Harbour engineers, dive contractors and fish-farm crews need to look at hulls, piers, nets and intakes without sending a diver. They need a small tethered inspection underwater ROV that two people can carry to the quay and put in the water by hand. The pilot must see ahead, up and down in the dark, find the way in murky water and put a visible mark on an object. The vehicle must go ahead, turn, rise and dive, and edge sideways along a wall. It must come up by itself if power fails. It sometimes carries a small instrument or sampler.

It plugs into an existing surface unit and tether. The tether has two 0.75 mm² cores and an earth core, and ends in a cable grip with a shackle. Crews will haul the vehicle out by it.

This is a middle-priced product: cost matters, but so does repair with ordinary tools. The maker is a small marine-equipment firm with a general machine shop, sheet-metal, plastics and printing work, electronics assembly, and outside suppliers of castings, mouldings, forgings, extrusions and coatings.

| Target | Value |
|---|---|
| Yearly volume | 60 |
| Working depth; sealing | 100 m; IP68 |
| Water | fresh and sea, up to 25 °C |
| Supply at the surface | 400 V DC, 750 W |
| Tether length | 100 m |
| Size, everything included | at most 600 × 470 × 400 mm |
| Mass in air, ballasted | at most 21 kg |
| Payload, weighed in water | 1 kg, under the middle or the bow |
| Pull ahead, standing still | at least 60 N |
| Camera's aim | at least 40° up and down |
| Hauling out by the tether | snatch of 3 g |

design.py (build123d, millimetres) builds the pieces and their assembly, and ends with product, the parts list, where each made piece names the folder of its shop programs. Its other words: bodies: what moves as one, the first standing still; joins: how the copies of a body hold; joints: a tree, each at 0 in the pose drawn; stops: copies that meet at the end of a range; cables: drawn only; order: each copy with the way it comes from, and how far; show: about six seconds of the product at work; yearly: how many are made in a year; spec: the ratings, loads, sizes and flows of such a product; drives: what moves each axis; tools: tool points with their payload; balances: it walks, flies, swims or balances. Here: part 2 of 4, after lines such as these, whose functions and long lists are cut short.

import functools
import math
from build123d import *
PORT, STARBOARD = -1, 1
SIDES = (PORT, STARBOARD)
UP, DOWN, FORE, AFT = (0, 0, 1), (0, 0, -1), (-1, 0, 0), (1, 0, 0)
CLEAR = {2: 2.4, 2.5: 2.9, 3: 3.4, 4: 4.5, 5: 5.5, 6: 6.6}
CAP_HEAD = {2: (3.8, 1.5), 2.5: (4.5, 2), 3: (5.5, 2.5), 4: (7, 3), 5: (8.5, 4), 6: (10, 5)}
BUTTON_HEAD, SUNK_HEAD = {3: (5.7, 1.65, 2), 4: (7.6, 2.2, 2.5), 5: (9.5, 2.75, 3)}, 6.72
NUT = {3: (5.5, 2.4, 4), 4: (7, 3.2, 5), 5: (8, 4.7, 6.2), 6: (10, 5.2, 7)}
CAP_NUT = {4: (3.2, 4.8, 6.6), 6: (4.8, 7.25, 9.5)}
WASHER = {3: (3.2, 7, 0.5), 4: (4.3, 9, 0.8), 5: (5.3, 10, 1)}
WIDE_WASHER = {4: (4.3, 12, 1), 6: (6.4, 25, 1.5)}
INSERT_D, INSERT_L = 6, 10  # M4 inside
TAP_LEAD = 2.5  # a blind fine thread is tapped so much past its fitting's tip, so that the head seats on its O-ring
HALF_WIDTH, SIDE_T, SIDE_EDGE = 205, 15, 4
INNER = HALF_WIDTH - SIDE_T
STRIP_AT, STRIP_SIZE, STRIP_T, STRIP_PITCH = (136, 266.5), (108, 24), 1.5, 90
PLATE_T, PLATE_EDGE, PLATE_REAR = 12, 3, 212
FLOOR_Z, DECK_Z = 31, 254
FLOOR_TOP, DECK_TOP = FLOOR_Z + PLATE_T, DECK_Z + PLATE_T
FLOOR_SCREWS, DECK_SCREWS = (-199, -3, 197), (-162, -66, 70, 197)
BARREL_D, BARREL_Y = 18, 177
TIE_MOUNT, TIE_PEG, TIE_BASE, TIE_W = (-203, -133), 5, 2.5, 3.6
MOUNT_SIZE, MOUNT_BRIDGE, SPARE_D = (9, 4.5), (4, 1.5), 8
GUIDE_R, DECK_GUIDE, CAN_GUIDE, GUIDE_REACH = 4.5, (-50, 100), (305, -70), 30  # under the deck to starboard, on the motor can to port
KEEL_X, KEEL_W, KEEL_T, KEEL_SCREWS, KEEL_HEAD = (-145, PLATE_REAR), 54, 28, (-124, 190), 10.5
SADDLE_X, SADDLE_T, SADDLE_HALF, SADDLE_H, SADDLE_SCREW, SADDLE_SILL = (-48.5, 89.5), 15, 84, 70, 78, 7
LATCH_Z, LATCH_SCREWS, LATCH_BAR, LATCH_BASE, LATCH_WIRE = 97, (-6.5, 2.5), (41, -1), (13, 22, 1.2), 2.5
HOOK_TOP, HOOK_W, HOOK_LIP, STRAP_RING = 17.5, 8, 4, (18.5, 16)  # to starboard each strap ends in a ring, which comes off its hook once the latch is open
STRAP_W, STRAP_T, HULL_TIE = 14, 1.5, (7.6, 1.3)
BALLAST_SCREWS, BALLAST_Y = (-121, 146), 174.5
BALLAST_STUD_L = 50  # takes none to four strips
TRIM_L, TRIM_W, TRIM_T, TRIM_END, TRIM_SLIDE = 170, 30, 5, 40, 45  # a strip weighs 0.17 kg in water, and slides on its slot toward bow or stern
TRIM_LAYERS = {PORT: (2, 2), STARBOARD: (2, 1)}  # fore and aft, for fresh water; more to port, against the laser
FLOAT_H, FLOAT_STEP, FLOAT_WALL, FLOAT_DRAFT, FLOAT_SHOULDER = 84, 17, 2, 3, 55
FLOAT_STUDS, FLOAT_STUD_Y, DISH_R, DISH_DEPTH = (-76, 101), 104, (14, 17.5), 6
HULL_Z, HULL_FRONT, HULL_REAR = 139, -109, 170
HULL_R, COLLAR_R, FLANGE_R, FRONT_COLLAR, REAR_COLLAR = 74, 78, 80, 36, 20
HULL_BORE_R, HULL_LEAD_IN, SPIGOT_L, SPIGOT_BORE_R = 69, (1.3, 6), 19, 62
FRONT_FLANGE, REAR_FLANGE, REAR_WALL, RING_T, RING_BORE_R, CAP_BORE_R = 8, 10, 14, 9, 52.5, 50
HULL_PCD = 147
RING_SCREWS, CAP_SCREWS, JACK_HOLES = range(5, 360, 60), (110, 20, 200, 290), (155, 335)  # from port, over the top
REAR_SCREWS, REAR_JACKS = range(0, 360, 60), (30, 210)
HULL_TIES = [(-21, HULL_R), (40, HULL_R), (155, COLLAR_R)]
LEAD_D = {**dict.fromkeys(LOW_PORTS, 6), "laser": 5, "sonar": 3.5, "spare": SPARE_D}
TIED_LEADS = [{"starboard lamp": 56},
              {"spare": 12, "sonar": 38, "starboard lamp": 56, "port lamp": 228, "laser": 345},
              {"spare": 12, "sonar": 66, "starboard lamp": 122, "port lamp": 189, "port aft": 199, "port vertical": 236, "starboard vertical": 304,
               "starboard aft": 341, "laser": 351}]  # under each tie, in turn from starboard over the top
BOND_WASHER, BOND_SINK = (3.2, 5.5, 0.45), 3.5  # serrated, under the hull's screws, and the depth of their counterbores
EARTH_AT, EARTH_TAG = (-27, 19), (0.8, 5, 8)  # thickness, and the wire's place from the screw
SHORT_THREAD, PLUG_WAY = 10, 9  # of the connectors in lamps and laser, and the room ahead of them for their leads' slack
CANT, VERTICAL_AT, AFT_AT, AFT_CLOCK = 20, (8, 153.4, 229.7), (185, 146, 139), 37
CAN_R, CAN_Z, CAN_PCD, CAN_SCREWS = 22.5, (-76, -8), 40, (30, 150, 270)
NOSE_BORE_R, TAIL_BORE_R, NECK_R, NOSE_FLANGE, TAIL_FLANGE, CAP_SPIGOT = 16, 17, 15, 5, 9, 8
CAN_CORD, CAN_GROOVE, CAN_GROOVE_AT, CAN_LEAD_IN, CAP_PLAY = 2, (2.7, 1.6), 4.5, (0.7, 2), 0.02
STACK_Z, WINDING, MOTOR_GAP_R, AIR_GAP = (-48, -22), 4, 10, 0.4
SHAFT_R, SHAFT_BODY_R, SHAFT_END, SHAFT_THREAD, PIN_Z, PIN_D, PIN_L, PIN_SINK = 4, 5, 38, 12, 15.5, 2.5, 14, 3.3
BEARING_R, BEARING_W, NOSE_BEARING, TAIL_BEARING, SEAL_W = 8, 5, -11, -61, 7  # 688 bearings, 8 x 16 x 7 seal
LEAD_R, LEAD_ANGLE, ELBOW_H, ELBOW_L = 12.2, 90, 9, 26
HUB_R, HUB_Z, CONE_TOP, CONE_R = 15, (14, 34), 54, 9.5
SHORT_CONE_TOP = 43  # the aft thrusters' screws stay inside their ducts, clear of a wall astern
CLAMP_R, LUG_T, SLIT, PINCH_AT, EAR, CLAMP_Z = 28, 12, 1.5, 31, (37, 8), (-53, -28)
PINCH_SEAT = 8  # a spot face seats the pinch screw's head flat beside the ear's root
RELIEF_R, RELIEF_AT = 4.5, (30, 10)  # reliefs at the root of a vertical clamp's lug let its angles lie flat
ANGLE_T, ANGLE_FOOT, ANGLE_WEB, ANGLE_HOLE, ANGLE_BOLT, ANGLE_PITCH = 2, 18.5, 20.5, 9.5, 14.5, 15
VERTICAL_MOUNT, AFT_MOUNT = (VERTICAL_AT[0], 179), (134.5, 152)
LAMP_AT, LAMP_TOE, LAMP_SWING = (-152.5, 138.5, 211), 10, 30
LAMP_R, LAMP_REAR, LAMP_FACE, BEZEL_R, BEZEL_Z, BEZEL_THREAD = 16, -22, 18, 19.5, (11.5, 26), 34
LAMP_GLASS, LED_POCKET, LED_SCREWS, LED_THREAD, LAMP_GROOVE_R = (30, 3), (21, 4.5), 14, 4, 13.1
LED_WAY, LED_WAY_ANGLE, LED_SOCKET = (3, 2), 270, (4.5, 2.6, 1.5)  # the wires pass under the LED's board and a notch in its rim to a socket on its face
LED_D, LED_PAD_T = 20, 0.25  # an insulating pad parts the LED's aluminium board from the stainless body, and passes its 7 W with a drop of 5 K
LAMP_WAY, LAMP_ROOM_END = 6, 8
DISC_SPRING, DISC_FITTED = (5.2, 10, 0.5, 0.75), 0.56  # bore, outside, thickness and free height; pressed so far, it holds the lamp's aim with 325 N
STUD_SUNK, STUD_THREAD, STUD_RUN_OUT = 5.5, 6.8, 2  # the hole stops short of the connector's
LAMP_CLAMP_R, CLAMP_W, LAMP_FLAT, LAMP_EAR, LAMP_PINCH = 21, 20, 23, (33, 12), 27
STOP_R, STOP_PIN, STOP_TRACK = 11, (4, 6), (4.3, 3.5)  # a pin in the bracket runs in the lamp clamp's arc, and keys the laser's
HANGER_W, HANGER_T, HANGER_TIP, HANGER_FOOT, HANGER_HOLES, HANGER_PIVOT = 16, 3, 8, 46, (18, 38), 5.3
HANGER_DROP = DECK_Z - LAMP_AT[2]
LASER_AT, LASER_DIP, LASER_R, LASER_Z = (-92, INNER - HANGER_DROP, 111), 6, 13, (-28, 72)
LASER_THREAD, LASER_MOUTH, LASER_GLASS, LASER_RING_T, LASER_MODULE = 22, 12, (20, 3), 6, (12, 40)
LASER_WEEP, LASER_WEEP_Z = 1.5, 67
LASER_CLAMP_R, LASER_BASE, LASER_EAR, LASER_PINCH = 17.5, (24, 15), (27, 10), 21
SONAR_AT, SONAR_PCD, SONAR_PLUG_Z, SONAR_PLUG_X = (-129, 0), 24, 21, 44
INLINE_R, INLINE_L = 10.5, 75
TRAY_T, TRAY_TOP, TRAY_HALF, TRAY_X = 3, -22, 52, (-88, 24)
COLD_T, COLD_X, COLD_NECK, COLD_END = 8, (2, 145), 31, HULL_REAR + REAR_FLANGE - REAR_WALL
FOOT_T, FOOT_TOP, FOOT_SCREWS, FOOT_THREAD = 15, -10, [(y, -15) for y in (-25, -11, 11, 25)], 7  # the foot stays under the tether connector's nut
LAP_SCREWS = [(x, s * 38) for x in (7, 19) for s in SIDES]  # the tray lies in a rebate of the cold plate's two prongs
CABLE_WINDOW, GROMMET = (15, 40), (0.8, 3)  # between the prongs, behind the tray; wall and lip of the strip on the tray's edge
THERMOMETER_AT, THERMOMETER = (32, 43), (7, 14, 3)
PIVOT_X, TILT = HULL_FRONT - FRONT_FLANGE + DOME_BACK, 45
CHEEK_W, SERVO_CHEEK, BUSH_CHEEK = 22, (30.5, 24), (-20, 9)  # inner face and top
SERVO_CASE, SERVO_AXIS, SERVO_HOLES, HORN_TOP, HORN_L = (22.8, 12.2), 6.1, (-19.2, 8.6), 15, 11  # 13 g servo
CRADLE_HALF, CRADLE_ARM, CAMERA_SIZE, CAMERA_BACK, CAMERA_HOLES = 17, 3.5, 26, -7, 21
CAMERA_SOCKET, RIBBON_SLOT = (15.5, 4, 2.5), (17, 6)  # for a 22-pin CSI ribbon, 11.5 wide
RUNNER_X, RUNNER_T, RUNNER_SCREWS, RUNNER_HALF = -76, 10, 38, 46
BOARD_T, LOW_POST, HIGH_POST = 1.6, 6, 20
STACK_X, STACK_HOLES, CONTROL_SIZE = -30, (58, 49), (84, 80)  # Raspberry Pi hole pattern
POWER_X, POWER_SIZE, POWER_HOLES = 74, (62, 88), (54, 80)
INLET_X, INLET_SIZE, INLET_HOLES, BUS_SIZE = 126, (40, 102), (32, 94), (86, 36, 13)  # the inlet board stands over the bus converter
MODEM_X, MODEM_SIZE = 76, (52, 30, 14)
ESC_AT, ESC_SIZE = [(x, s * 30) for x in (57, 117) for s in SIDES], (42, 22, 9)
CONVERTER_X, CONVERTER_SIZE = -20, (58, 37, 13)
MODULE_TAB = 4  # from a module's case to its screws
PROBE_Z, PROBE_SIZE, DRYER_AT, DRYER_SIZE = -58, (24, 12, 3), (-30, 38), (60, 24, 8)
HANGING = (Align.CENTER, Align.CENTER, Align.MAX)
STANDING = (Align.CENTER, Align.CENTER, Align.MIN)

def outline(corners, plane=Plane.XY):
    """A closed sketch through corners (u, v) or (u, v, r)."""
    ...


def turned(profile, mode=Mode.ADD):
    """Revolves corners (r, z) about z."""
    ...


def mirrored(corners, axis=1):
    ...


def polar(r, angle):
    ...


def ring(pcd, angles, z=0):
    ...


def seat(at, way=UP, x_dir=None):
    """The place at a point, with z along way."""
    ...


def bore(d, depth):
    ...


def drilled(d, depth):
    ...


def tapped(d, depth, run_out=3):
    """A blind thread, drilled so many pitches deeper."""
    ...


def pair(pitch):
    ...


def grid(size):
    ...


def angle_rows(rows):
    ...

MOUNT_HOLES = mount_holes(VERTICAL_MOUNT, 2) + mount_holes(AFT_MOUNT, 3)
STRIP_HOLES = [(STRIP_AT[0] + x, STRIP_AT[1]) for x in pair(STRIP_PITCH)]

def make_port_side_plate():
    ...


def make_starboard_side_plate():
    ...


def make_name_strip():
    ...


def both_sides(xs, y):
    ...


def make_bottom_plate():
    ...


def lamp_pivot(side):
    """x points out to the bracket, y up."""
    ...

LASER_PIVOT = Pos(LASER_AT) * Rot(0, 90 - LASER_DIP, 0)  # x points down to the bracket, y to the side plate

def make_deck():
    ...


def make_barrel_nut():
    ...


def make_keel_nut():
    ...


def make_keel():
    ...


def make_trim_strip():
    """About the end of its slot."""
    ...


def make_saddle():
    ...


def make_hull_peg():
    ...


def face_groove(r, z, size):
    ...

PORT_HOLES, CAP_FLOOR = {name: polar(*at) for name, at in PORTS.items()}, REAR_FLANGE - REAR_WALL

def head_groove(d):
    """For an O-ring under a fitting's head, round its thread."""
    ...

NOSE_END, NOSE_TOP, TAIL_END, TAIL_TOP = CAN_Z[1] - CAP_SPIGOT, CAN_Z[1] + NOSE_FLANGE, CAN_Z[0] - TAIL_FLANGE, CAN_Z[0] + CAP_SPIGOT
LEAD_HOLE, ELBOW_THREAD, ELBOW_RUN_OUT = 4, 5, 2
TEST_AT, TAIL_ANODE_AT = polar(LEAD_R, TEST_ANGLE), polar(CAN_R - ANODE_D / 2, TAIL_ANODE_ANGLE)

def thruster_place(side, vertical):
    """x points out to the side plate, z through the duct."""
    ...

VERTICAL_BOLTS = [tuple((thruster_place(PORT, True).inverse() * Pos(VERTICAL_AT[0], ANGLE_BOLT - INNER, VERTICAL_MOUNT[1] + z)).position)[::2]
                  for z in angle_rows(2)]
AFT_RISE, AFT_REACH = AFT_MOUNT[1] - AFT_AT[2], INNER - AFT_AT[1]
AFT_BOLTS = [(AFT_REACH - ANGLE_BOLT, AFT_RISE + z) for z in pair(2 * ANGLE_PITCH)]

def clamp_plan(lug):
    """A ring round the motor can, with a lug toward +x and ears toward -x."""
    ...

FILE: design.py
def pinch(z, length):
    """The slit, and the screw across it."""
    with Locations((-EAR[0], 0, z)):
        Box(EAR[0], SLIT, length, align=(Align.MIN, Align.CENTER, Align.CENTER), mode=Mode.SUBTRACT)
    with Locations(seat((-PINCH_AT - 1, EAR[1], z), (0, 1, 0))):
        Cylinder(PINCH_SEAT / 2, EAR[1], align=STANDING, mode=Mode.SUBTRACT)
        bore(CLEAR[4], EAR[1])
        bore(4, 2 * EAR[1])


def make_vertical_clamp():
    reach, length = 46, CLAMP_Z[1] - CLAMP_Z[0]
    with BuildPart() as clamp:
        plan = clamp_plan([(0, -LUG_T / 2), (reach, -LUG_T / 2, 1), (reach, LUG_T / 2, 1), (0, LUG_T / 2)])
        extrude(plan.moved(Pos(0, 0, CLAMP_Z[0])), length, dir=UP)
        with Locations([(RELIEF_AT[0], s * RELIEF_AT[1], CLAMP_Z[1]) for s in SIDES]):
            bore(2 * RELIEF_R, length)
        pinch(sum(CLAMP_Z) / 2, length)
        with Locations([seat((x, LUG_T / 2, z), (0, 1, 0)) for x, z in VERTICAL_BOLTS]):
            bore(CLEAR[4], LUG_T)
    return clamp.part


def make_aft_clamp():
    low, high = (AFT_RISE + z for z in pair(3 * ANGLE_PITCH))
    with BuildPart() as clamp:
        extrude(clamp_plan([(0, low), (AFT_REACH - 1, low, 3), (AFT_REACH - 1, high, 3), (20, high, 6), (0, 10)]), LUG_T / 2, both=True)
        pinch(0, LUG_T)
        with Locations([(*p, LUG_T / 2) for p in AFT_BOLTS]):
            bore(CLEAR[4], LUG_T)
    return clamp.part


def bent_angle(foot, web, width, t, corners):
    """Sheet bent at its own thickness: the foot lies on z = 0 toward +x, the web on x = 0 toward +z."""
    with BuildPart(mode=Mode.PRIVATE) as angle:
        extrude(outline([(0, 0, 2 * t), (foot, 0), (foot, t), (t, t, t), (t, web), (0, web)], Plane.XZ), width / 2, both=True)
        fillet(angle.edges().filter_by(Axis.Z).group_by(Axis.X)[-1], corners[0])
        fillet(angle.edges().filter_by(Axis.X).group_by(Axis.Z)[-1], corners[1])
    return angle.part


ANGLE_CORNERS, HANGER_CORNERS = (1.5, 5), (7.5, 3)


def thruster_angle(rows):
    with BuildPart() as angle:
        add(bent_angle(ANGLE_FOOT, ANGLE_WEB, rows * ANGLE_PITCH, ANGLE_T, ANGLE_CORNERS))
        with Locations([(ANGLE_HOLE, y, ANGLE_T) for y in angle_rows(rows)] +
                       [seat((ANGLE_T, y, ANGLE_BOLT), AFT) for y in pair((rows - 1) * ANGLE_PITCH)]):
            bore(CLEAR[4], ANGLE_T)
    return angle.part


def make_short_angle():
    return thruster_angle(2)


def make_tall_angle():
    return thruster_angle(3)


def make_stator():
    r, slots = TAIL_BORE_R - 0.025, 9
    with BuildPart() as stator:
        inner, outer = MOTOR_GAP_R + 0.8, NOSE_BORE_R - 0.8
        low, high = STACK_Z[0] - WINDING, STACK_Z[1] + WINDING
        turned([(MOTOR_GAP_R, STACK_Z[0]), (inner, STACK_Z[0]), (inner, low, -1), (outer, low, -1), (outer, STACK_Z[0]), (r, STACK_Z[0]),
                (r, STACK_Z[1]), (outer, STACK_Z[1]), (outer, high, -1), (inner, high, -1), (inner, STACK_Z[1]), (MOTOR_GAP_R, STACK_Z[1])])
        with Locations((0, 0, sum(STACK_Z) / 2)):
            with PolarLocations(MOTOR_GAP_R, slots):
                Box(1.2, 1.2, STACK_Z[1] - STACK_Z[0], mode=Mode.SUBTRACT)  # slot mouths
    return stator.part


def make_magnet_rotor():
    r, poles = MOTOR_GAP_R - AIR_GAP, 8
    with BuildPart() as rotor:
        with BuildSketch(Plane.XY.offset(STACK_Z[0])):
            Circle(r)
            Circle(SHAFT_BODY_R + 0.015, mode=Mode.SUBTRACT)
            with PolarLocations(r, poles):
                Rectangle(4, 0.5, mode=Mode.SUBTRACT)  # between the magnets
        extrude(amount=STACK_Z[1] - STACK_Z[0])
    return rotor.part


def make_shaft_seal():
    rim, lip = BEARING_R + 0.1, SHAFT_R - 0.15  # before it is squeezed
    with BuildPart() as seal:
        turned([(4.8, 0), (rim, 0, -0.4), (rim, SEAL_W), (7, SEAL_W), (7, 2), (5.6, 2), (5.8, 6.5), (5.2, 6.5), (lip, 5), (4.8, 2)])
    return seal.part


def make_elbow_connector():
    with BuildPart() as elbow:
        turned([(0, -ELBOW_THREAD), (4, -ELBOW_THREAD, -0.5), (4, 0), (7.5, 0), (7.5, 2 * ELBOW_H, 3), (0, 2 * ELBOW_H)])
        head_groove(8)
        with Locations(seat((0, 0, ELBOW_H), AFT)):
            Cone(6.5, 4.5, ELBOW_L, align=STANDING)
    return elbow.part


# ---------------------------------------------------------------- lamps, laser and sonar

LED_Z, GLASS_TOP = LAMP_FACE - LED_POCKET[1], LAMP_FACE + LAMP_GLASS[1]
LAMP_PROFILE = [(0, LAMP_REAR), (LAMP_R, LAMP_REAR, -1.5), (LAMP_R, BEZEL_Z[0]), (BEZEL_THREAD / 2, BEZEL_Z[0]), (BEZEL_THREAD / 2, LAMP_FACE - 1.5, -0.7),
                (LAMP_R - 0.3, LAMP_FACE - 1.5), (LAMP_R - 0.3, LAMP_FACE), (LED_POCKET[0] / 2, LAMP_FACE), (LED_POCKET[0] / 2, LED_Z), (0, LED_Z)]
BEZEL_RELIEF = (LAMP_FACE - 1.5, LAMP_FACE + 1)
BEZEL_BREAK = 0.4  # on the edges of its mouth, which a finger meets
BEZEL_PROFILE = [(BEZEL_THREAD / 2, BEZEL_Z[0]), (BEZEL_R, BEZEL_Z[0], -0.5), (BEZEL_R, BEZEL_Z[1], -1), (16.5, BEZEL_Z[1], -BEZEL_BREAK), (15.5, GLASS_TOP + 1.5),
                 (12.5, GLASS_TOP + 1.5, -BEZEL_BREAK), (12.5, GLASS_TOP), (LAMP_GLASS[0] / 2 + 0.15, GLASS_TOP), (LAMP_GLASS[0] / 2 + 0.15, BEZEL_RELIEF[1]),
                 (BEZEL_THREAD / 2 + 0.2, BEZEL_RELIEF[1]), (BEZEL_THREAD / 2 + 0.2, BEZEL_RELIEF[0]), (BEZEL_THREAD / 2, BEZEL_RELIEF[0])]
LED_ANGLES, LED_WAY_END = (90, 210, 330), 8.8


def make_lamp_body():
    with BuildPart() as body:
        turned(LAMP_PROFILE)
        face_groove(LAMP_GROOVE_R, LAMP_FACE, CAN_GROOVE)
        with Locations(seat((0, 0, LAMP_REAR), DOWN)):
            bore(10, SHORT_THREAD + TAP_LEAD)
            drilled(PLUG_WAY, LAMP_ROOM_END - LAMP_REAR)
            bore(LAMP_WAY, LED_Z - LAMP_REAR)
        with Locations(ring(LED_SCREWS, LED_ANGLES, LED_Z)):
            tapped(2, LED_THREAD)
        with BuildSketch(Plane.XY.offset(LED_Z)):
            SlotCenterPoint(polar(LED_WAY_END / 2, LED_WAY_ANGLE), (0, 0), LED_WAY[0])
        extrude(amount=-LED_WAY[1], mode=Mode.SUBTRACT)
        with Locations(seat((LAMP_R, 0, 0), AFT)):
            tapped(5, STUD_THREAD, STUD_RUN_OUT)
    return body.part


def make_lamp_bezel():
    with BuildPart() as bezel:
        turned(BEZEL_PROFILE)
    return bezel.part


def make_led_module():
    with BuildPart() as module:
        Cylinder(LED_D / 2, BOARD_T, align=STANDING)
        Cylinder(4.2, BOARD_T + 1, align=STANDING)
        with Locations((*polar(LED_WAY_END - LED_WAY[0], LED_WAY_ANGLE), BOARD_T)):
            Box(*LED_SOCKET, align=STANDING)
        with Locations(ring(LED_SCREWS, LED_ANGLES, BOARD_T)):
            bore(CLEAR[2], BOARD_T)
        with Locations((*polar(LED_WAY_END, LED_WAY_ANGLE), BOARD_T)):
            bore(LED_WAY[0], BOARD_T)
    return module.part


def make_led_pad():
    """It covers the board's whole back, and so keeps the wires off it too."""
    with BuildPart() as pad:
        with BuildSketch():
            Circle(LED_D / 2)
            with Locations(ring(LED_SCREWS, LED_ANGLES)):
                Circle(CLEAR[2] / 2, mode=Mode.SUBTRACT)
            with Locations(polar(LED_WAY_END, LED_WAY_ANGLE)):
                Circle(LED_WAY[0] / 2, mode=Mode.SUBTRACT)
        extrude(amount=LED_PAD_T)
    return pad.part


def slit_clamp(bore_r, outside_r, base, ear, pinch_at):
    """A ring with a flat base toward +x and ears toward -x; each is (reach, half width)."""
    with BuildPart(mode=Mode.PRIVATE) as clamp:
        with BuildSketch() as plan:
            Circle(outside_r)
            add(outline([(0, -base[1]), (base[0], -base[1], 1), (*base, 1), (0, base[1])]))
            add(outline([(0, ear[1]), (-ear[0], ear[1], 2), (-ear[0], -ear[1], 2), (0, -ear[1])]))
            fillet([v for v in plan.vertices() if abs(math.hypot(v.X, v.Y) - outside_r) < 0.01 and abs(v.X) > 1], 4.5)
            Circle(bore_r, mode=Mode.SUBTRACT)
            Rectangle(ear[0], SLIT, align=(Align.MAX, Align.CENTER), mode=Mode.SUBTRACT)
        extrude(amount=CLAMP_W / 2, both=True)
        with Locations(seat((-pinch_at, ear[1], 0), (0, 1, 0))):
            bore(CLEAR[3], 2 * ear[1])
    return clamp.part


def make_lamp_clamp():
    with BuildPart() as clamp:
        add(slit_clamp(LAMP_R, LAMP_CLAMP_R, (LAMP_FLAT, LAMP_CLAMP_R), LAMP_EAR, LAMP_PINCH))
        with Locations(seat((LAMP_FLAT, 0, 0), AFT)):
            bore(HANGER_PIVOT, LAMP_FLAT)
        with BuildSketch(Plane.YZ.offset(LAMP_FLAT)):
            SlotArc(Edge.make_circle(STOP_R, start_angle=-LAMP_SWING, end_angle=LAMP_SWING), STOP_TRACK[0])
        extrude(amount=-STOP_TRACK[1], mode=Mode.SUBTRACT)
    return clamp.part


def make_laser_clamp():
    with BuildPart() as clamp:
        add(slit_clamp(LASER_R, LASER_CLAMP_R, LASER_BASE, LASER_EAR, LASER_PINCH))
        with Locations(seat((LASER_BASE[0], 0, 0), AFT)):
            bore(5, LASER_BASE[0])
        with Locations(seat((LASER_BASE[0], STOP_R, 0), AFT)):
            drilled(*STOP_TRACK)
    return clamp.part


def make_clamp_bracket():
    """Hangs a lamp under the deck, or the laser on the side plate."""
    with BuildPart() as bracket:
        add(bent_angle(HANGER_FOOT + HANGER_T, HANGER_DROP + HANGER_TIP, HANGER_W, HANGER_T, HANGER_CORNERS))
        with Locations([(HANGER_T + d, 0, HANGER_T) for d in HANGER_HOLES]):
            bore(CLEAR[4], HANGER_T)
        for d, z in ((HANGER_PIVOT, HANGER_DROP), (STOP_PIN[0], HANGER_DROP - STOP_R)):
            with Locations(seat((HANGER_T, 0, z), AFT)):
                bore(d, HANGER_T)
    return bracket.part


LASER_SEAT = LASER_Z[1] - LASER_MOUTH
LASER_FLOOR, LASER_RING_Z = LASER_SEAT - LASER_MODULE[1] - 2, LASER_SEAT + LASER_GLASS[1]
LASER_BORE_R, LASER_RELIEF = LASER_GLASS[0] / 2 + 0.15, (LASER_RING_Z - 1, LASER_RING_Z + 1.5)
LASER_PROFILE = [(PLUG_WAY / 2, LASER_Z[0]), (LASER_R, LASER_Z[0], -1), (LASER_R, LASER_Z[1], -0.5), (LASER_THREAD / 2, LASER_Z[1]),
                 (LASER_THREAD / 2, LASER_RELIEF[1]), (LASER_THREAD / 2 + 0.2, LASER_RELIEF[1]), (LASER_THREAD / 2 + 0.2, LASER_RELIEF[0]),
                 (LASER_BORE_R, LASER_RELIEF[0]), (LASER_BORE_R, LASER_SEAT), (LASER_MODULE[0] / 2 + 0.05, LASER_SEAT),
                 (LASER_MODULE[0] / 2 + 0.05, LASER_FLOOR), (PLUG_WAY / 2, LASER_FLOOR)]
LASER_RING_PROFILE = [(8, 0), (LASER_THREAD / 2, 0, -0.6), (LASER_THREAD / 2, LASER_RING_T, -0.6), (8, LASER_RING_T, -0.5)]
LASER_WEEP_AT = seat((0, LASER_R, LASER_WEEP_Z), (0, 1, 0))  # thread lock reaches the ring through it
DRIVER_SLOT = (2, 1.5)


def make_laser_tube():
    with BuildPart() as tube:
        turned(LASER_PROFILE)
        face_groove(LASER_BORE_R - CAN_GROOVE[0] / 2, LASER_SEAT, CAN_GROOVE)
        with Locations(seat((0, 0, LASER_Z[0]), DOWN)):
            bore(10, SHORT_THREAD + TAP_LEAD)
        with Locations(LASER_WEEP_AT):
            bore(LASER_WEEP, LASER_R)
    return tube.part


def make_laser_ring():
    with BuildPart() as keeper:
        turned(LASER_RING_PROFILE)
        with Locations((0, 0, LASER_RING_T)):
            Box(DRIVER_SLOT[0], LASER_THREAD + 2, DRIVER_SLOT[1], align=HANGING, mode=Mode.SUBTRACT)
    return keeper.part


def make_sonar():
    with BuildPart() as sonar:
        turned([(0, 0), (19, 0, -0.5), (19, 14), (21, 14, -0.5), (21, 23), (20.6, 23.4), (21, 23.8), (21, 31), (18.6, 34), (18.6, 51, 2), (8, 53.5, 20), (0, 53.5)])
        with Locations(seat((0, 0, SONAR_PLUG_Z), AFT)):
            Cylinder(6.5, SONAR_PLUG_X - 8, align=STANDING)
            Cylinder(4, SONAR_PLUG_X, align=STANDING)
        with Locations(seat((0, 0, 19), FORE)):
            Cylinder(3.5, 22, align=STANDING)
        with Locations(seat((-22, 0, 19), FORE)):
            bore(3.5, 1)  # the recess of its filling plug
        with Locations([seat(p, DOWN) for p in ring(SONAR_PCD, (0, 120, 240))]):
            bore(3, 9)
    return sonar.part


def make_inline_connector():
    with BuildPart() as plug:
        turned([(0, 0), (5, 0), (7, 4), (INLINE_R + 1.5, 4, 1.5), (INLINE_R + 1.5, 14, 1), (INLINE_R, 14), (INLINE_R, INLINE_L - 10, 3), (6, INLINE_L, 2), (0, INLINE_L)])
    return plug.part


def latch_base():
    with BuildPart(mode=Mode.PRIVATE) as base:
        Box(*LATCH_BASE, align=STANDING)
        with Locations([(0, v, LATCH_BASE[2]) for v in LATCH_SCREWS]):
            bore(CLEAR[4], LATCH_BASE[2])
    return base.part


def make_toggle_latch():
    """x across, y toward the strap, z off the saddle."""
    wire, (bar_y, bar_z) = LATCH_WIRE / 2, LATCH_BAR
    apex = (0, 28, 2)
    with BuildPart() as latch:
        add(latch_base())
        for s in SIDES:
            cheek = Plane.YZ.offset(s * 5.9)
            extrude(outline([(-11, 0), (11, 0), (11, 4), (20, 5, 2), (20, 11, 3), (-17, 12, 3), (-17, 7, 2), (-11, 5)], cheek), 0.6, both=True)
        with Locations((0, -13.5, 11.2)):
            Box(12, 6, 1.2)  # thumb pad
        with Locations(seat((0, -14.5, 13), AFT)):
            Torus(3.5, 0.5)  # ring of the safety catch
        with Locations((0, 8, 10.8)):
            Box(12, 2, 1.2)  # web between the cheeks
        with Locations(seat((0, 16.5, 8), AFT)):
            Cylinder(1.6, 16)  # pivot
        with Locations(seat((0, 9.5, 7), AFT)):
            Cylinder(2.6, 12)  # trunnion of the adjusting screw
        eye = [(0, 9.5, 7), apex, (-9, bar_y - 3.5, bar_z), (-9, bar_y, bar_z), (9, bar_y, bar_z), (9, bar_y - 3.5, bar_z), apex]
        for a, b in zip(eye, eye[1:]):
            with Locations(seat(a, Vector(b) - Vector(a))):
                Cylinder(wire, (Vector(b) - Vector(a)).length, align=STANDING)
        with Locations(eye[1:-1]):
            Sphere(wire + 0.15)
    return latch.part


def make_strap_hook():
    """Placed like the latch."""
    t, gap = LATCH_BASE[2], LATCH_WIRE + 0.3
    root, lip, top, r = LATCH_BASE[1] / 2 - 1, HOOK_TOP - HOOK_LIP, HOOK_TOP + t, gap / 2 - 0.05
    curl = [(root, 0), (top, 0, r + t), (top, gap + 2 * t, r + t), (lip, gap + 2 * t), (lip, gap + t), (HOOK_TOP, gap + t, r), (HOOK_TOP, t, r), (root, t)]
    with BuildPart() as hook:
        add(latch_base())
        extrude(outline(curl, Plane.YZ), HOOK_W / 2, both=True)
    return hook.part


def make_strap_ring():
    """Its lower bar lies along z, the upper one toward +x."""
    width, height = STRAP_RING
    with BuildPart() as loop:
        with BuildLine(Plane.XZ) as wire:
            FilletPolyline((0, -width / 2), (0, width / 2), (height, width / 2), (height, -width / 2), radius=2, close=True)
        with BuildSketch(Plane(wire.wire() @ 0, z_dir=wire.wire() % 0)):
            Circle(LATCH_WIRE / 2)
        sweep()
    return loop.part


# The straps, about the hull's axis, x to starboard
STRAP_R = HULL_R + STRAP_T / 2
LATCH_EYE = Vector(-SADDLE_HALF - LATCH_BAR[1], LATCH_Z + LATCH_BAR[0] - HULL_Z)
HOOK_EYE = Vector(SADDLE_HALF + LATCH_BASE[2] + LATCH_WIRE / 2 + 0.15, LATCH_Z + HOOK_TOP - LATCH_WIRE / 2 - HULL_Z)
STRAP_ENDS = [math.degrees(math.atan2(p.Y, p.X) + s * math.acos(STRAP_R / p.length)) % 360 for p, s in zip((LATCH_EYE, HOOK_EYE), SIDES)]
STRAP_RING_AT = Pos(HOOK_EYE) * Rot(0, 0, STRAP_ENDS[1] + 90)


def make_hull_strap():
    """Webbing, with one eye sewn round the latch's bar and one round the ring's."""
    bars, eye_r = (LATCH_EYE, (STRAP_RING_AT * Pos(STRAP_RING[1], 0, 0)).position), LATCH_WIRE / 2 + 0.05
    with BuildPart() as strap:
        with BuildSketch():
            with BuildLine():
                CenterArc((0, 0), STRAP_R, STRAP_ENDS[1], STRAP_ENDS[0] - STRAP_ENDS[1])
            trace(line_width=STRAP_T)
            for bar, end in zip(bars, STRAP_ENDS):
                add(outline([tuple(bar + Vector(polar(s * STRAP_T / 2, end)))[:2] for s in SIDES] + [polar(STRAP_R - s * STRAP_T / 2, end) for s in SIDES]))
            with Locations(*bars):
                Circle(eye_r + STRAP_T)
                Circle(eye_r, mode=Mode.SUBTRACT)
        extrude(amount=STRAP_W / 2, both=True)
    return strap.part


def tangent(first, second):
    """Which way a band faces between two rounds (centre, radius) that it passes anticlockwise."""
    span = second[0] - first[0]
    return math.degrees(math.atan2(span.Y, span.X) - math.acos((first[1] - second[1]) / span.length))


def make_hull_tie(k):
    """Drawn tight round the hull, and over the leads that lie on it; x to starboard."""
    (width, t), r = HULL_TIE, HULL_TIES[k][1]
    hull, rounds = (Vector(0, 0), r), []
    leads = [(a, (Vector(polar(r + LEAD_D[name] / 2, a)), LEAD_D[name] / 2)) for name, a in TIED_LEADS[k].items()]
    for (a, lead), (b, following) in zip(leads, leads[1:] + leads[:1]):
        lands = (tangent(hull, following) - tangent(lead, hull)) % 360 < ((b - a) % 360 or 360)
        rounds += [lead, hull] if lands else [lead]
    faces = [tangent(*ends) for ends in zip(rounds, rounds[1:] + rounds[:1])]
    with BuildPart() as tie:
        with BuildSketch():
            with Locations((0, -r)):
                Rectangle(width, 4 * t, align=(Align.CENTER, Align.MAX))  # head
            for grow, mode in ((t, Mode.ADD), (0, Mode.SUBTRACT)):
                with BuildLine():
                    arcs = [CenterArc(centre, radius + grow, start, (end - start) % 360) for (centre, radius), start, end in zip(rounds, faces[-1:] + faces, faces)]
                    for arc, following in zip(arcs, arcs[1:] + arcs[:1]):
                        Line(arc @ 1, following @ 0)
                make_face(mode=mode)
        extrude(amount=width / 2, both=True)
    return tie.part


def make_can_guide():
    """A tie with two loops: one is drawn tight round the motor can, the other is left as an eye, toward +x."""
    with BuildPart() as tie:
        with BuildSketch():
            with Locations((CAN_R, 0)):
                Rectangle(GUIDE_REACH - CAN_R, 6, align=(Align.MIN, Align.CENTER))  # head
            for x, r in ((0, CAN_R), (GUIDE_REACH, GUIDE_R)):
                with Locations((x, 0)):
                    Circle(r + 1)
                    Circle(r, mode=Mode.SUBTRACT)
        extrude(amount=TIE_W / 2, both=True)
    return tie.part


def make_push_tie(r):
    """A cable tie with a fir-tree peg, shut round a lead that lies along y."""
    with BuildPart() as tie:
        Box(9, 8, TIE_BASE, align=STANDING)
        Cylinder(TIE_PEG / 2 + 0.05, 6, align=HANGING)
        with Locations(seat((0, 0, TIE_BASE + r), (0, 1, 0))):
            Cylinder(r + 1, TIE_W)
            Cylinder(r, 10, mode=Mode.SUBTRACT)
    return tie.part


def make_tie_mount():
    """A cradle with a fir-tree peg; the tie goes under its bridge, along x."""
    (side, height), (bridge_w, bridge_t) = MOUNT_SIZE, MOUNT_BRIDGE
    with BuildPart() as mount:
        Box(side, side, height, align=STANDING)
        Cylinder(TIE_PEG / 2 + 0.05, 6, align=HANGING)
        with Locations((0, 0, height)):
            Box(side, TIE_W + 0.4, 2 * bridge_t, align=HANGING, mode=Mode.SUBTRACT)
            Box(bridge_w, side, bridge_t, align=HANGING)
    return mount.part


def make_lead_tie():
    """Shut round the mount's bridge and the spare lead; about the lead, which lies along y."""
    r, half = SPARE_D / 2 + 0.3, MOUNT_BRIDGE[0] / 2
    with BuildPart() as tie:
        with BuildSketch(Plane.XZ):
            with Locations((r / 2, r + 1)):
                Rectangle(4.5, 3.5)  # head
            for grow, mode in ((1, Mode.ADD), (0, Mode.SUBTRACT)):
                Circle(r + grow, mode=mode)
                low = -r - MOUNT_BRIDGE[1] - grow
                add(outline([polar(r + grow, -20), (half + grow, low), (-half - grow, low), polar(r + grow, 200), (0, 0)]), mode=mode)
        extrude(amount=TIE_W / 2, both=True)
    return tie.part


# ---------------------------------------------------------------- camera and electronics

TRAY_UNDER, COLD_UNDER = TRAY_TOP - TRAY_T, TRAY_TOP - COLD_T
STACK_POSTS = [(STACK_X + x, y) for x, y in grid(STACK_HOLES)]
POWER_POSTS = [(POWER_X + x, y) for x, y in grid(POWER_HOLES)]
INLET_POSTS = [(INLET_X + x, y) for x, y in grid(INLET_HOLES)]
BUS_SCREWS = [(INLET_X, y) for y in pair(BUS_SIZE[0] + 2 * MODULE_TAB)]
ESC_SCREWS = [(x + d, y) for x, y in ESC_AT for d in pair(ESC_SIZE[0] + 2 * MODULE_TAB)]
CONVERTER_SCREWS = [(CONVERTER_X + d, 0) for d in pair(CONVERTER_SIZE[0] + 2 * MODULE_TAB)]
MODEM_SCREWS = [(MODEM_X + d, 0) for d in pair(MODEM_SIZE[0] + 2 * MODULE_TAB)]
RUNNER_HOLES = [(RUNNER_X, s * RUNNER_SCREWS) for s in SIDES]
UNDER_SCREWS = ESC_SCREWS + MODEM_SCREWS
TRAY_THREADS = {2.5: STACK_POSTS, 3: CONVERTER_SCREWS}
COLD_THREADS = {2.5: POWER_POSTS + INLET_POSTS, 3: UNDER_SCREWS + BUS_SCREWS + LAP_SCREWS + [THERMOMETER_AT]}
COLD_HALF = [(TRAY_X[1] + CABLE_WINDOW[0], CABLE_WINDOW[1] / 2, 5.5), (COLD_X[0], CABLE_WINDOW[1] / 2, 2), (COLD_X[0], TRAY_HALF, 2),
             (COLD_X[1], TRAY_HALF, 2), (COLD_X[1], COLD_NECK, 5.5), (COLD_END, COLD_NECK)]
CHEEK_X = [PIVOT_X + d for d in pair(CHEEK_W)]
SERVO_WINDOW = (SERVO_CASE[1] + 0.6, SERVO_CASE[0] + 0.6, SERVO_CASE[0] / 2 - SERVO_AXIS)  # width, height, centre above the pivot
BUSH_D, KEY_HOLE = 5.5, 4

def tray_plan():
    """The tray's flat floor, as far as its two bends."""
    port, starboard = BUSH_CHEEK[0] + TRAY_T, SERVO_CHEEK[0] - TRAY_T
    return [(CHEEK_X[0], port), (TRAY_X[0], port, 2), (TRAY_X[0], -TRAY_HALF, 5), (TRAY_X[1], -TRAY_HALF, 2), (TRAY_X[1], TRAY_HALF, 2),
            (TRAY_X[0], TRAY_HALF, 5), (TRAY_X[0], starboard, 2), (CHEEK_X[0], starboard)]


def upstand(face, way, top):
    """Section of a wall bent up from the tray; its inner face stands at face."""
    out, root = face + way * TRAY_T, face - way * TRAY_T
    return [(root - way, TRAY_UNDER), (out, TRAY_UNDER, 2 * TRAY_T), (out, top), (face, top), (face, TRAY_TOP, TRAY_T), (root - way, TRAY_TOP)]


def make_tray():
    with BuildPart() as tray:
        extrude(outline(tray_plan(), Plane.XY.offset(TRAY_UNDER)), TRAY_T, dir=UP)
        for (face, top), way in ((SERVO_CHEEK, 1), (BUSH_CHEEK, -1)):
            extrude(outline(upstand(face, way, top), Plane.YZ.offset(PIVOT_X)), CHEEK_W / 2, both=True)
        for d, holes in (*TRAY_THREADS.items(), (CLEAR[3], RUNNER_HOLES + LAP_SCREWS)):
            with Locations([(*p, TRAY_TOP) for p in holes]):
                bore(d, TRAY_T)
        with Locations((PIVOT_X, SERVO_CHEEK[0], SERVO_WINDOW[2])):
            Box(SERVO_WINDOW[0], 2 * TRAY_T, SERVO_WINDOW[1], mode=Mode.SUBTRACT)
        with Locations([seat((PIVOT_X, SERVO_CHEEK[0], -d), (0, -1, 0)) for d in SERVO_HOLES]):
            bore(2, TRAY_T)
        for d, z in ((BUSH_D, 0), (KEY_HOLE, -SERVO_HOLES[1])):
            with Locations(seat((PIVOT_X, BUSH_CHEEK[0], z), (0, 1, 0))):
                bore(d, TRAY_T)
    return tray.part


def make_cold_plate():
    with BuildPart() as plate:
        extrude(outline(mirrored(COLD_HALF) + COLD_HALF, Plane.XY.offset(COLD_UNDER)), COLD_T, dir=UP)
        with Locations((COLD_END, 0, TRAY_TOP)):
            Box(FOOT_T, 2 * COLD_NECK, FOOT_TOP - TRAY_TOP, align=(Align.MAX, Align.CENTER, Align.MIN))
        with Locations((TRAY_X[1], 0, TRAY_TOP)):
            Box(TRAY_X[1] - COLD_X[0], 2 * TRAY_HALF, TRAY_T, align=(Align.MAX, Align.CENTER, Align.MAX), mode=Mode.SUBTRACT)  # rebate
        for d, holes in COLD_THREADS.items():
            with Locations([(*p, TRAY_TOP) for p in holes]):
                bore(d, COLD_T)
        with Locations([seat((COLD_END, y, z), AFT) for y, z in FOOT_SCREWS]):
            bore(CLEAR[3], FOOT_T)
    return plate.part


def make_window_grommet():
    """A channel on the tray's rear edge."""
    (wall, lip), length = GROMMET, CABLE_WINDOW[1] - 4
    with BuildPart() as grommet:
        with BuildSketch(Plane.XZ):
            with Locations((wall, 0)):
                RectangleRounded(lip + wall, TRAY_T + 2 * wall, 0.6, align=(Align.MAX, Align.CENTER))
            Rectangle(lip, TRAY_T, align=(Align.MAX, Align.CENTER), mode=Mode.SUBTRACT)
        extrude(amount=length / 2, both=True)
    return grommet.part


RUNNER_THREADS = [(seat((s * RUNNER_SCREWS, TRAY_UNDER, 0), (0, 1, 0)), 3, 9) for s in SIDES] + [(Pos(0, PROBE_Z, RUNNER_T / 2), 3, RUNNER_T + 1.5)]


def make_tray_runner():
    """Carries the tray's nose in the tube's bore."""
    with BuildPart() as runner:
        with BuildSketch():
            Circle(HULL_BORE_R - 0.3)
            with Locations((0, TRAY_UNDER)):
                Rectangle(2 * RUNNER_HALF, HULL_BORE_R, align=(Align.CENTER, Align.MAX), mode=Mode.INTERSECT)
            with Locations((0, TRAY_UNDER - 16)):
                RectangleRounded(56, 20, 6, mode=Mode.SUBTRACT)
        extrude(amount=RUNNER_T / 2, both=True)
        for place, d, depth in RUNNER_THREADS:
            with Locations(place):
                tapped(d, depth)
    return runner.part


def horn_plan(play):
    with BuildSketch(mode=Mode.PRIVATE) as plan:
        Circle(3.6 + play)
        with Locations((0, HORN_L / 2 - 1)):
            SlotCenterToCenter(HORN_L - 2, 4 + 2 * play, rotation=90)
    return plan.sketch


def make_servo_case():
    length, width = SERVO_CASE
    middle = SERVO_AXIS - length / 2
    with BuildPart() as case:
        with BuildSketch(Plane.XY.offset(-15.9)):
            with Locations((middle, 0)):
                RectangleRounded(length, width, 0.6)
        extrude(amount=22.7)
        with BuildSketch():
            with Locations((middle, 0)):
                RectangleRounded(32.3, width, 1)
            with Locations([(x, 0) for x in SERVO_HOLES]):
                Circle(1.1, mode=Mode.SUBTRACT)
        extrude(amount=2.5)
        Cylinder(5.8, 10.8, align=STANDING)
        with Locations((-6.6, 0)):
            Cylinder(2.8, 10.8, align=STANDING)
        with Locations((0, 0, 10.8)):
            bore(4.9, 2)
    return case.part


def make_servo_output():
    with BuildPart() as output:
        with Locations((0, 0, HORN_TOP)):
            Cylinder(2.4, 6.1, align=HANGING)
            Cylinder(3.6, 3.7, align=HANGING)
        extrude(horn_plan(0).moved(Pos(0, 0, HORN_TOP)), 1.5, dir=DOWN)
        with Locations((0, 0, HORN_TOP)):
            bore(2, 5)
    return output.part


PIVOT_SLEEVE = (3.1, 4, 7)  # screwed to the cradle, it runs in the bush
CAMERA_SCREWS = [(s * CAMERA_HOLES / 2, s * CAMERA_HOLES / 2) for s in SIDES]


def make_camera_cradle():
    """x to port, z along the view, about the pivot."""
    back, inside, half = CAMERA_BACK - 3, CRADLE_HALF - CRADLE_ARM, CAMERA_SIZE / 2
    arm = [(-half, back - 4), (half, back - 4), (half, back), (6, 6, 5), (-6, 6, 5), (-half, back)]
    with BuildPart() as cradle:
        extrude(outline(arm, Plane.YZ), CRADLE_HALF, both=True)
        with Locations((0, 0, back)):
            Box(2 * inside, 2 * CAMERA_SIZE, CAMERA_SIZE, align=STANDING, mode=Mode.SUBTRACT)
            Box(*RIBBON_SLOT, 4, align=HANGING, mode=Mode.SUBTRACT)
        with Locations([(*p, CAMERA_BACK) for p in CAMERA_SCREWS]):
            Cylinder(2.5, 3, align=HANGING)
            bore(1.7, 7)
        horn = Plane((HORN_TOP - SERVO_CHEEK[0], 0, 0), x_dir=(0, -1, 0), z_dir=AFT)
        extrude(horn * horn_plan(0.1), CRADLE_ARM, dir=FORE, mode=Mode.SUBTRACT)
        with Locations(seat((0, 0, 0), AFT)):
            bore(CLEAR[2], CRADLE_HALF)
        with Locations(seat((CRADLE_HALF, 0, 0), AFT)):
            bore(CLEAR[3], CRADLE_ARM)
    return cradle.part


def make_camera():
    with BuildPart() as camera:
        with Locations((0, 0, CAMERA_BACK)):
            Box(CAMERA_SIZE, CAMERA_SIZE, BOARD_T, align=STANDING)
            Box(15, 15, 10, align=STANDING)
            Box(*CAMERA_SOCKET, align=HANGING)
        turned([(0, 0), (6, 0), (6, 12), (7, 12), (7, 18, -0.5), (5, 18), (4.5, 17), (0, 17.8)])  # M12 lens
        with Locations([(*p, CAMERA_BACK + BOARD_T) for p in CAMERA_SCREWS]):
            bore(CLEAR[2], BOARD_T)
    return camera.part


def bare_board(size, holes):
    with BuildPart() as board:
        with BuildSketch():
            RectangleRounded(*size, 3)
            with Locations(grid(holes)):
                Circle(1.35, mode=Mode.SUBTRACT)
        extrude(amount=BOARD_T)
    return board.part


def make_inlet_board():
    return bare_board(INLET_SIZE, INLET_HOLES)


def make_power_board():
    return bare_board(POWER_SIZE, POWER_HOLES)


def make_control_board():
    return bare_board(CONTROL_SIZE, STACK_HOLES)


def make_computer():
    with BuildPart() as computer:
        with BuildSketch():
            with Locations((10, 0)):
                RectangleRounded(85, 56, 3)
            with Locations(grid(STACK_HOLES)):
                Circle(1.35, mode=Mode.SUBTRACT)
        extrude(amount=BOARD_T)
        for x, y, size in ((44, 18, (21, 16, 13.5)), (44, 0, (17, 14, 15.5)), (44, -18, (17, 14, 15.5)),
                           (-3, 4, (15, 15, 8)), (0, 24.5, (50, 5, 8.5)), (-28, 0, (4, 20, 5.5))):
            with Locations((x, y, BOARD_T)):
                Box(*size, align=STANDING)  # network and USB sockets, processor, header, camera socket
    return computer.part


def make_module(length, width, height):
    """A potted module on a metal base with a screw tab at each end."""
    with BuildPart() as module:
        with BuildSketch():
            RectangleRounded(length + 4 * MODULE_TAB, 10, 2)
            with GridLocations(length + 2 * MODULE_TAB, 0, 2, 1):
                Circle(CLEAR[3] / 2, mode=Mode.SUBTRACT)
        extrude(amount=2)
        with BuildSketch():
            RectangleRounded(length, width, 2)
        extrude(amount=height)
    return module.part


def make_pad(length, width, height, hole=0):
    with BuildPart() as pad:
        with BuildSketch():
            RectangleRounded(length, width, 2)
            if hole:
                Circle(hole / 2, mode=Mode.SUBTRACT)
        extrude(amount=height)
    return pad.part


# ---------------------------------------------------------------- standard parts

def socket(z, key, depth):
    with BuildSketch(Plane.XY.offset(z), mode=Mode.PRIVATE) as hexagon:
        RegularPolygon(key / 2, 6, major_radius=False)
    extrude(hexagon.sketch, depth, dir=DOWN, mode=Mode.SUBTRACT)


def shank(d, length):
    return [(0, -length), (d / 2, -length, -0.12 * d), (d / 2, 0)]


@functools.cache
def make_cap_screw(d, length):
    head, key = CAP_HEAD[d]
    with BuildPart() as screw:
        turned(shank(d, length) + [(head / 2, 0), (head / 2, d, -0.08 * d), (0, d)])
        socket(d, key, 0.55 * d)
    return screw.part


@functools.cache
def make_button_screw(d, length):
    head, height, key = BUTTON_HEAD[d]
    with BuildPart() as screw:
        turned(shank(d, length) + [(head / 2, 0), (head / 2, 0.4 * height, 0.3 * height), (0.45 * d, height), (0, height)])
        socket(height, key, 0.6 * height)
    return screw.part


def make_sunk_screw(length):
    with BuildPart() as screw:
        turned(shank(3, length)[:2] + [(1.5, 1.5 - SUNK_HEAD / 2), (SUNK_HEAD / 2, 0), (0, 0)])
        socket(0, 2, 1.1)
    return screw.part


def make_tapping_screw():
    with BuildPart() as screw:
        turned([(0, -6.5), (0.2, -6.5), (1.1, -4.7), (1.1, 0), (2.1, 0), (2.1, 1.8, 0.8), (0, 1.8)])
        socket(1.8, 1.5, 1)
    return screw.part


def make_stud(d, length, key=0):
    with BuildPart() as stud:
        turned(shank(d, length) + [(0, 0)])
        if key:
            socket(0, key, 0.6 * d)
    return stud.part


def hexagon(flats, height):
    with BuildSketch(mode=Mode.PRIVATE) as plan:
        RegularPolygon(flats / 2, 6, major_radius=False)
    extrude(plan.sketch, height, dir=UP)


@functools.cache
def make_lock_nut(d):
    flats, body, height = NUT[d]
    with BuildPart() as nut:
        hexagon(flats, body)
        turned([(0, body), (0.47 * flats, body), (0.47 * flats, height, -0.1 * d), (0, height)])
        Hole(d / 2)
    return nut.part


def make_cap_nut(d):
    body, thread, dome = CAP_NUT[d]
    with BuildPart() as nut:
        hexagon(NUT[d][0], body)
        turned([(0, body), (dome / 2, body), (dome / 2, 2 * d, dome / 2 - 0.1), (0, 2 * d)])
        Cylinder(d / 2, thread, align=STANDING, mode=Mode.SUBTRACT)
    return nut.part


def make_nut(d, flats, height):
    with BuildPart() as nut:
        hexagon(flats, height)
        Hole(d / 2)
    return nut.part


def make_insert():
    with BuildPart() as insert:
        turned([(2, 0), (2, -INSERT_L), (INSERT_D / 2, -INSERT_L, -0.4), (INSERT_D / 2, 0)])
        Box(INSERT_D, 0.8, 0.8, align=HANGING, mode=Mode.SUBTRACT)
    return insert.part


def make_disc_spring():
    inside, outside, t, free = DISC_SPRING
    with BuildPart() as disc:
        turned([(outside / 2, 0), (outside / 2, t), (inside / 2, free), (inside / 2, free - t)])
    return disc.part


def make_standoff(length, stud):
    with BuildPart() as post:
        hexagon(5, length)
        turned(shank(2.5, stud) + [(0, 0)])
        with Locations((0, 0, length)):
            bore(2.5, 5)
    return post.part


@functools.cache
def make_ring(inside, outside, height):
    """A washer, a sleeve, a bearing's ring or, without a bore, a pin or a glass."""
    with BuildPart() as plain:
        Cylinder(outside / 2, height, align=STANDING)
        if inside:
            Hole(inside / 2)
    return plain.part


def make_o_ring(inside, cord):
    with BuildPart() as seal:
        Torus((inside + cord) / 2, cord / 2)
    return seal.part


def make_bush():
    with BuildPart() as bush:
        turned([(2.03, -3.25), (BUSH_D / 2, -3.25, -0.3), (BUSH_D / 2, 0), (4.75, 0), (4.75, 0.75), (2.03, 0.75)])
    return bush.part


# ---------------------------------------------------------------- places

def flip(z=0):
    """Upside down, at height z."""
    return seat((0, 0, z), DOWN, AFT)


def outer_face(side, x, z, sunk=0):
    """On a side plate's outside, pointing out."""
    return seat((x, side * (HALF_WIDTH - sunk), z), (0, side, 0), AFT)


def inner_face(side, x, z, raised=0):
    return seat((x, side * (INNER - raised), z), (0, -side, 0), AFT)


AXIS, ALONG_HULL = Pos(0, 0, HULL_Z), seat((0, 0, HULL_Z), AFT, (0, STARBOARD, 0))
NOSE, STERN = seat((HULL_FRONT, 0, HULL_Z), FORE, (0, PORT, 0)), seat((HULL_REAR, 0, HULL_Z), AFT, (0, STARBOARD, 0))
RING = NOSE * Pos(0, 0, FRONT_FLANGE)
BOND_SEATS = ([RING * Pos(p) for p in ring(HULL_PCD, RING_SCREWS, RING_T - BOND_SINK)], [RING * Pos(p) for p in ring(HULL_PCD, CAP_SCREWS[1:], RING_T)],
              [STERN * Pos(p) for p in ring(HULL_PCD, REAR_SCREWS, REAR_FLANGE - BOND_SINK)])  # of the ring's, the front cap's and the rear cap's screws
PORT_AT = {name: STERN * Pos(*at, REAR_FLANGE) for name, at in PORT_HOLES.items()}
OUTLETS = ["port lamp", "starboard lamp", "laser", "spare"]
EARTH = STERN * Pos(*EARTH_AT) * flip(CAP_FLOOR) * Rot(0, 0, 180)
CAMERA = seat((PIVOT_X, 0, HULL_Z), FORE, (0, PORT, 0))
SERVO = seat((PIVOT_X, SERVO_CHEEK[0], HULL_Z), (0, PORT, 0), DOWN)
TRAY_Z, UNDER_Z, COLD_Z = HULL_Z + TRAY_TOP, HULL_Z + TRAY_UNDER, HULL_Z + COLD_UNDER
LOW_BOARD = TRAY_Z + LOW_POST
HIGH_BOARD, INLET_BOARD = LOW_BOARD + BOARD_T + HIGH_POST, TRAY_Z + HIGH_POST

THRUSTER_NAMES = ["port vertical", "starboard vertical", "port aft", "starboard aft"]
THRUSTERS = [thruster_place(PORT, True), thruster_place(STARBOARD, True) * Rot(0, 0, 180),
             thruster_place(PORT, False) * Rot(0, 0, AFT_CLOCK - 180), thruster_place(STARBOARD, False) * Rot(0, 0, -AFT_CLOCK)]
PROPELLERS = ["Right propeller-1", "Left propeller-1", "Right propeller-2", "Left propeller-2"]
CONES = ["Tail cone-1", "Tail cone-2", "Short tail cone-1", "Short tail cone-2"]
CONE_SCREWS = [f"Thread-locked {kind}cone screw-{n}" for kind in ("", "short ") for n in (1, 2)]
CONE_TIPS = [place * Pos(0, 0, top) for place, top in zip(THRUSTERS, (CONE_TOP, CONE_TOP, SHORT_CONE_TOP, SHORT_CONE_TOP))]
ANODES = [RING * Pos(*polar(HULL_PCD / 2, CAP_SCREWS[0]), RING_T)] + [place * seat((*TAIL_ANODE_AT, TAIL_END), DOWN) for place in THRUSTERS]
VERTICAL_CLAMPS = [thruster_place(s, True) for s in SIDES]
AFT_CLAMPS = [seat((AFT_MOUNT[0], s * AFT_AT[1], AFT_AT[2]), (s, 0, 0), (0, s, 0)) for s in SIDES]
PINCHES = ([p * seat((-PINCH_AT - 1, EAR[1], sum(CLAMP_Z) / 2), (0, 1, 0)) for p in VERTICAL_CLAMPS]
           + [p * seat((-PINCH_AT - 1, EAR[1], 0), (0, 1, 0)) for p in AFT_CLAMPS])
ELBOW = seat((*polar(LEAD_R, LEAD_ANGLE), TAIL_END), DOWN, (*polar(-1, LEAD_ANGLE), 0))
ELBOWS = [place * ELBOW * Rot(0, 0, swivel) for place, swivel in zip(THRUSTERS, (180, 180, 0, 0))]  # those of the vertical thrusters point aft
GUIDE = THRUSTERS[0] * Rot(0, 0, CAN_GUIDE[0]) * Pos(0, 0, CAN_GUIDE[1])
LUG_BOLTS = [(mount[0], s * (INNER - ANGLE_BOLT), mount[1] + z) for mount, rows in ((VERTICAL_MOUNT, 2), (AFT_MOUNT, 3))
             for s in SIDES for z in pair((rows - 1) * ANGLE_PITCH)]
LUG_GRIP = LUG_T / 2 + ANGLE_T

PIVOTS = [lamp_pivot(s) for s in SIDES]
BEAMS = [PIVOTS[0], PIVOTS[1] * flip()]
LASER = LASER_PIVOT * flip()
CLAMP_FLATS = [pivot * Pos(LAMP_FLAT, 0, 0) for pivot in PIVOTS] + [LASER_PIVOT * Pos(LASER_BASE[0], 0, 0)]
LAMP_PORTS, LASER_PORT = [beam * flip(LAMP_REAR) for beam in BEAMS], LASER * flip(LASER_Z[0])
KEEL_SEATS = [Pos(x, 0) * flip(FLOOR_Z - KEEL_T + KEEL_HEAD) for x in KEEL_SCREWS]
LATCHES, HOOKS = ([seat((x, s * SADDLE_HALF, LATCH_Z), (0, s, 0), (-s, 0, 0)) for x in SADDLE_X] for s in SIDES)
STRAPS = [seat((x, 0, HULL_Z), AFT, (0, 1, 0)) for x in SADDLE_X]
BALLAST = [(Pos(x, s * BALLAST_Y) * Rot(0, 0, turn), layers) for s in SIDES for x, turn, layers in zip(BALLAST_SCREWS, (0, 180), TRIM_LAYERS[s])]
BALLAST_TOPS, BALLAST_FEET = [p * Pos(0, 0, FLOOR_TOP) for p, _ in BALLAST], [p * flip(FLOOR_Z - layers * TRIM_T) for p, layers in BALLAST]
STRIPS = [(p, k) for k in range(max(layers for _, layers in BALLAST)) for p, layers in BALLAST if k < layers]
BALLAST_NUT_Z = WIDE_WASHER[4][2] + NUT[4][1]
STUDS = both_sides(FLOAT_STUDS, FLOAT_STUD_Y)
DISH_Z, STUD_L = DECK_TOP + FLOAT_H - DISH_DEPTH, 110
DECK_WASHER = WIDE_WASHER[6][2]
FRAME_SCREWS = [(s, x, z + PLATE_T / 2) for xs, z in ((FLOOR_SCREWS, FLOOR_Z), (DECK_SCREWS, DECK_Z)) for s in SIDES for x in xs]
SMALL_SCREWS = [(s, *p) for s in SIDES for p in MOUNT_HOLES]
TIE_Z = FLOOR_TOP + MOUNT_SIZE[1] + SPARE_D / 2 + 0.3
PROBE = seat((RUNNER_X + RUNNER_T / 2, 0, HULL_Z + PROBE_Z), AFT, (0, 1, 0))


def copies(places, piece):
    return [place * piece for place in places]


def each(frames, *places):
    """The same places in every thruster, lamp or cap."""
    return [frame * (p if isinstance(p, Location) else Pos(*p)) for frame in frames for p in places]


def angles(mount):
    return [seat((mount[0] + k * LUG_T / 2, s * INNER, mount[1]), (0, -s, 0), (k, 0, 0)) for s in SIDES for k in SIDES]


if __name__ == "__main__":
    assembly = Compound(children=[
        seat((0, -INNER, 0), (0, PORT, 0), AFT) * make_port_side_plate(),  # Port side plate-1
        seat((0, HALF_WIDTH, 0), (0, PORT, 0), AFT) * make_starboard_side_plate(),  # Starboard side plate-1
        Pos(0, 0, FLOOR_Z) * make_bottom_plate(),  # Bottom plate-1
        Pos(0, 0, DECK_Z) * make_deck(),  # Deck-1
        *copies([Pos(x, s * BARREL_Y, z - PLATE_T / 2) for s, x, z in FRAME_SCREWS], make_barrel_nut()),  # Barrel nut
        *copies([outer_face(*p, 5) for p in FRAME_SCREWS], make_cap_screw(5, 30)),  # Frame screw
        Pos(0, 0, FLOOR_Z - KEEL_T) * make_keel(),  # Keel-1
        *copies([Pos(x, 0, FLOOR_TOP) for x in KEEL_SCREWS], make_keel_nut()),  # Keel nut
        *copies(KEEL_SEATS, make_ring(*WIDE_WASHER[6])),  # Keel washer
        *copies(each(KEEL_SEATS, (0, 0, WIDE_WASHER[6][2])), make_cap_screw(6, 30)),  # Keel screw
        *copies([p * Pos(0, 0, FLOOR_Z - k * TRIM_T) for p, k in STRIPS], make_trim_strip()),  # Trim strip
        *copies(each(BALLAST_TOPS, (0, 0, BALLAST_NUT_Z + 4.2)), make_stud(4, BALLAST_STUD_L)),  # Ballast stud
        *copies(BALLAST_TOPS + BALLAST_FEET, make_ring(*WIDE_WASHER[4])),  # Ballast washer
        *copies(each(BALLAST_TOPS, (0, 0, WIDE_WASHER[4][2])), make_nut(4, *NUT[4][:2])),  # Ballast jam nut
        *copies(each(BALLAST_TOPS, (0, 0, BALLAST_NUT_Z)), make_cap_nut(4)),  # Ballast nut
        *copies(each(BALLAST_FEET, (0, 0, WIDE_WASHER[4][2])), make_lock_nut(4)),  # Trim nut
        *copies([seat((x, 0, FLOOR_TOP), AFT, (0, 1, 0)) for x in SADDLE_X], make_saddle()),  # Saddle
        *copies([Pos(*p) * flip(FLOOR_Z) for p in both_sides(SADDLE_X, SADDLE_SCREW)], make_ring(*WASHER[5])),  # Saddle washer
        *copies([Pos(*p) * flip(FLOOR_Z - WASHER[5][2]) for p in both_sides(SADDLE_X, SADDLE_SCREW)], make_cap_screw(5, 30)),  # Saddle screw
        Pos(SADDLE_X[1], 0, FLOOR_TOP) * make_hull_peg(),  # Hull peg-1
        *copies(LATCHES, make_toggle_latch()),  # Toggle latch
        *copies(HOOKS, make_strap_hook()),  # Strap hook
        *copies(each(LATCHES + HOOKS, *[(0, v, 0) for v in LATCH_SCREWS]), make_insert()),  # Saddle insert
        *copies(each(LATCHES + HOOKS, *[(0, v, LATCH_BASE[2]) for v in LATCH_SCREWS]), make_button_screw(4, 10)),  # Latch screw
        *copies(STRAPS, make_hull_strap()),  # Hull strap
        *copies(each(STRAPS, STRAP_RING_AT), make_strap_ring()),  # Strap ring
        *copies([outer_face(s, *STRIP_AT) for s in SIDES], make_name_strip()),  # Name strip
        *copies([outer_face(s, *p, -STRIP_T) for s in SIDES for p in STRIP_HOLES], make_button_screw(4, 10)),  # Strip screw
        ALONG_HULL * Pos(0, 0, HULL_TIES[0][0]) * make_hull_tie(0),  # Front hull tie-1
        ALONG_HULL * Pos(0, 0, HULL_TIES[1][0]) * make_hull_tie(1),  # Rear hull tie-1
        ALONG_HULL * Pos(0, 0, HULL_TIES[2][0]) * make_hull_tie(2),  # Stern hull tie-1
        GUIDE * make_can_guide(),  # Can guide tie-1
        Pos(*DECK_GUIDE) * flip(DECK_Z) * make_push_tie(GUIDE_R),  # Deck guide tie-1
        Pos(*TIE_MOUNT, FLOOR_TOP) * make_tie_mount(),  # Tie mount-1
        Pos(*TIE_MOUNT, TIE_Z) * make_lead_tie(),  # Lead tie-1
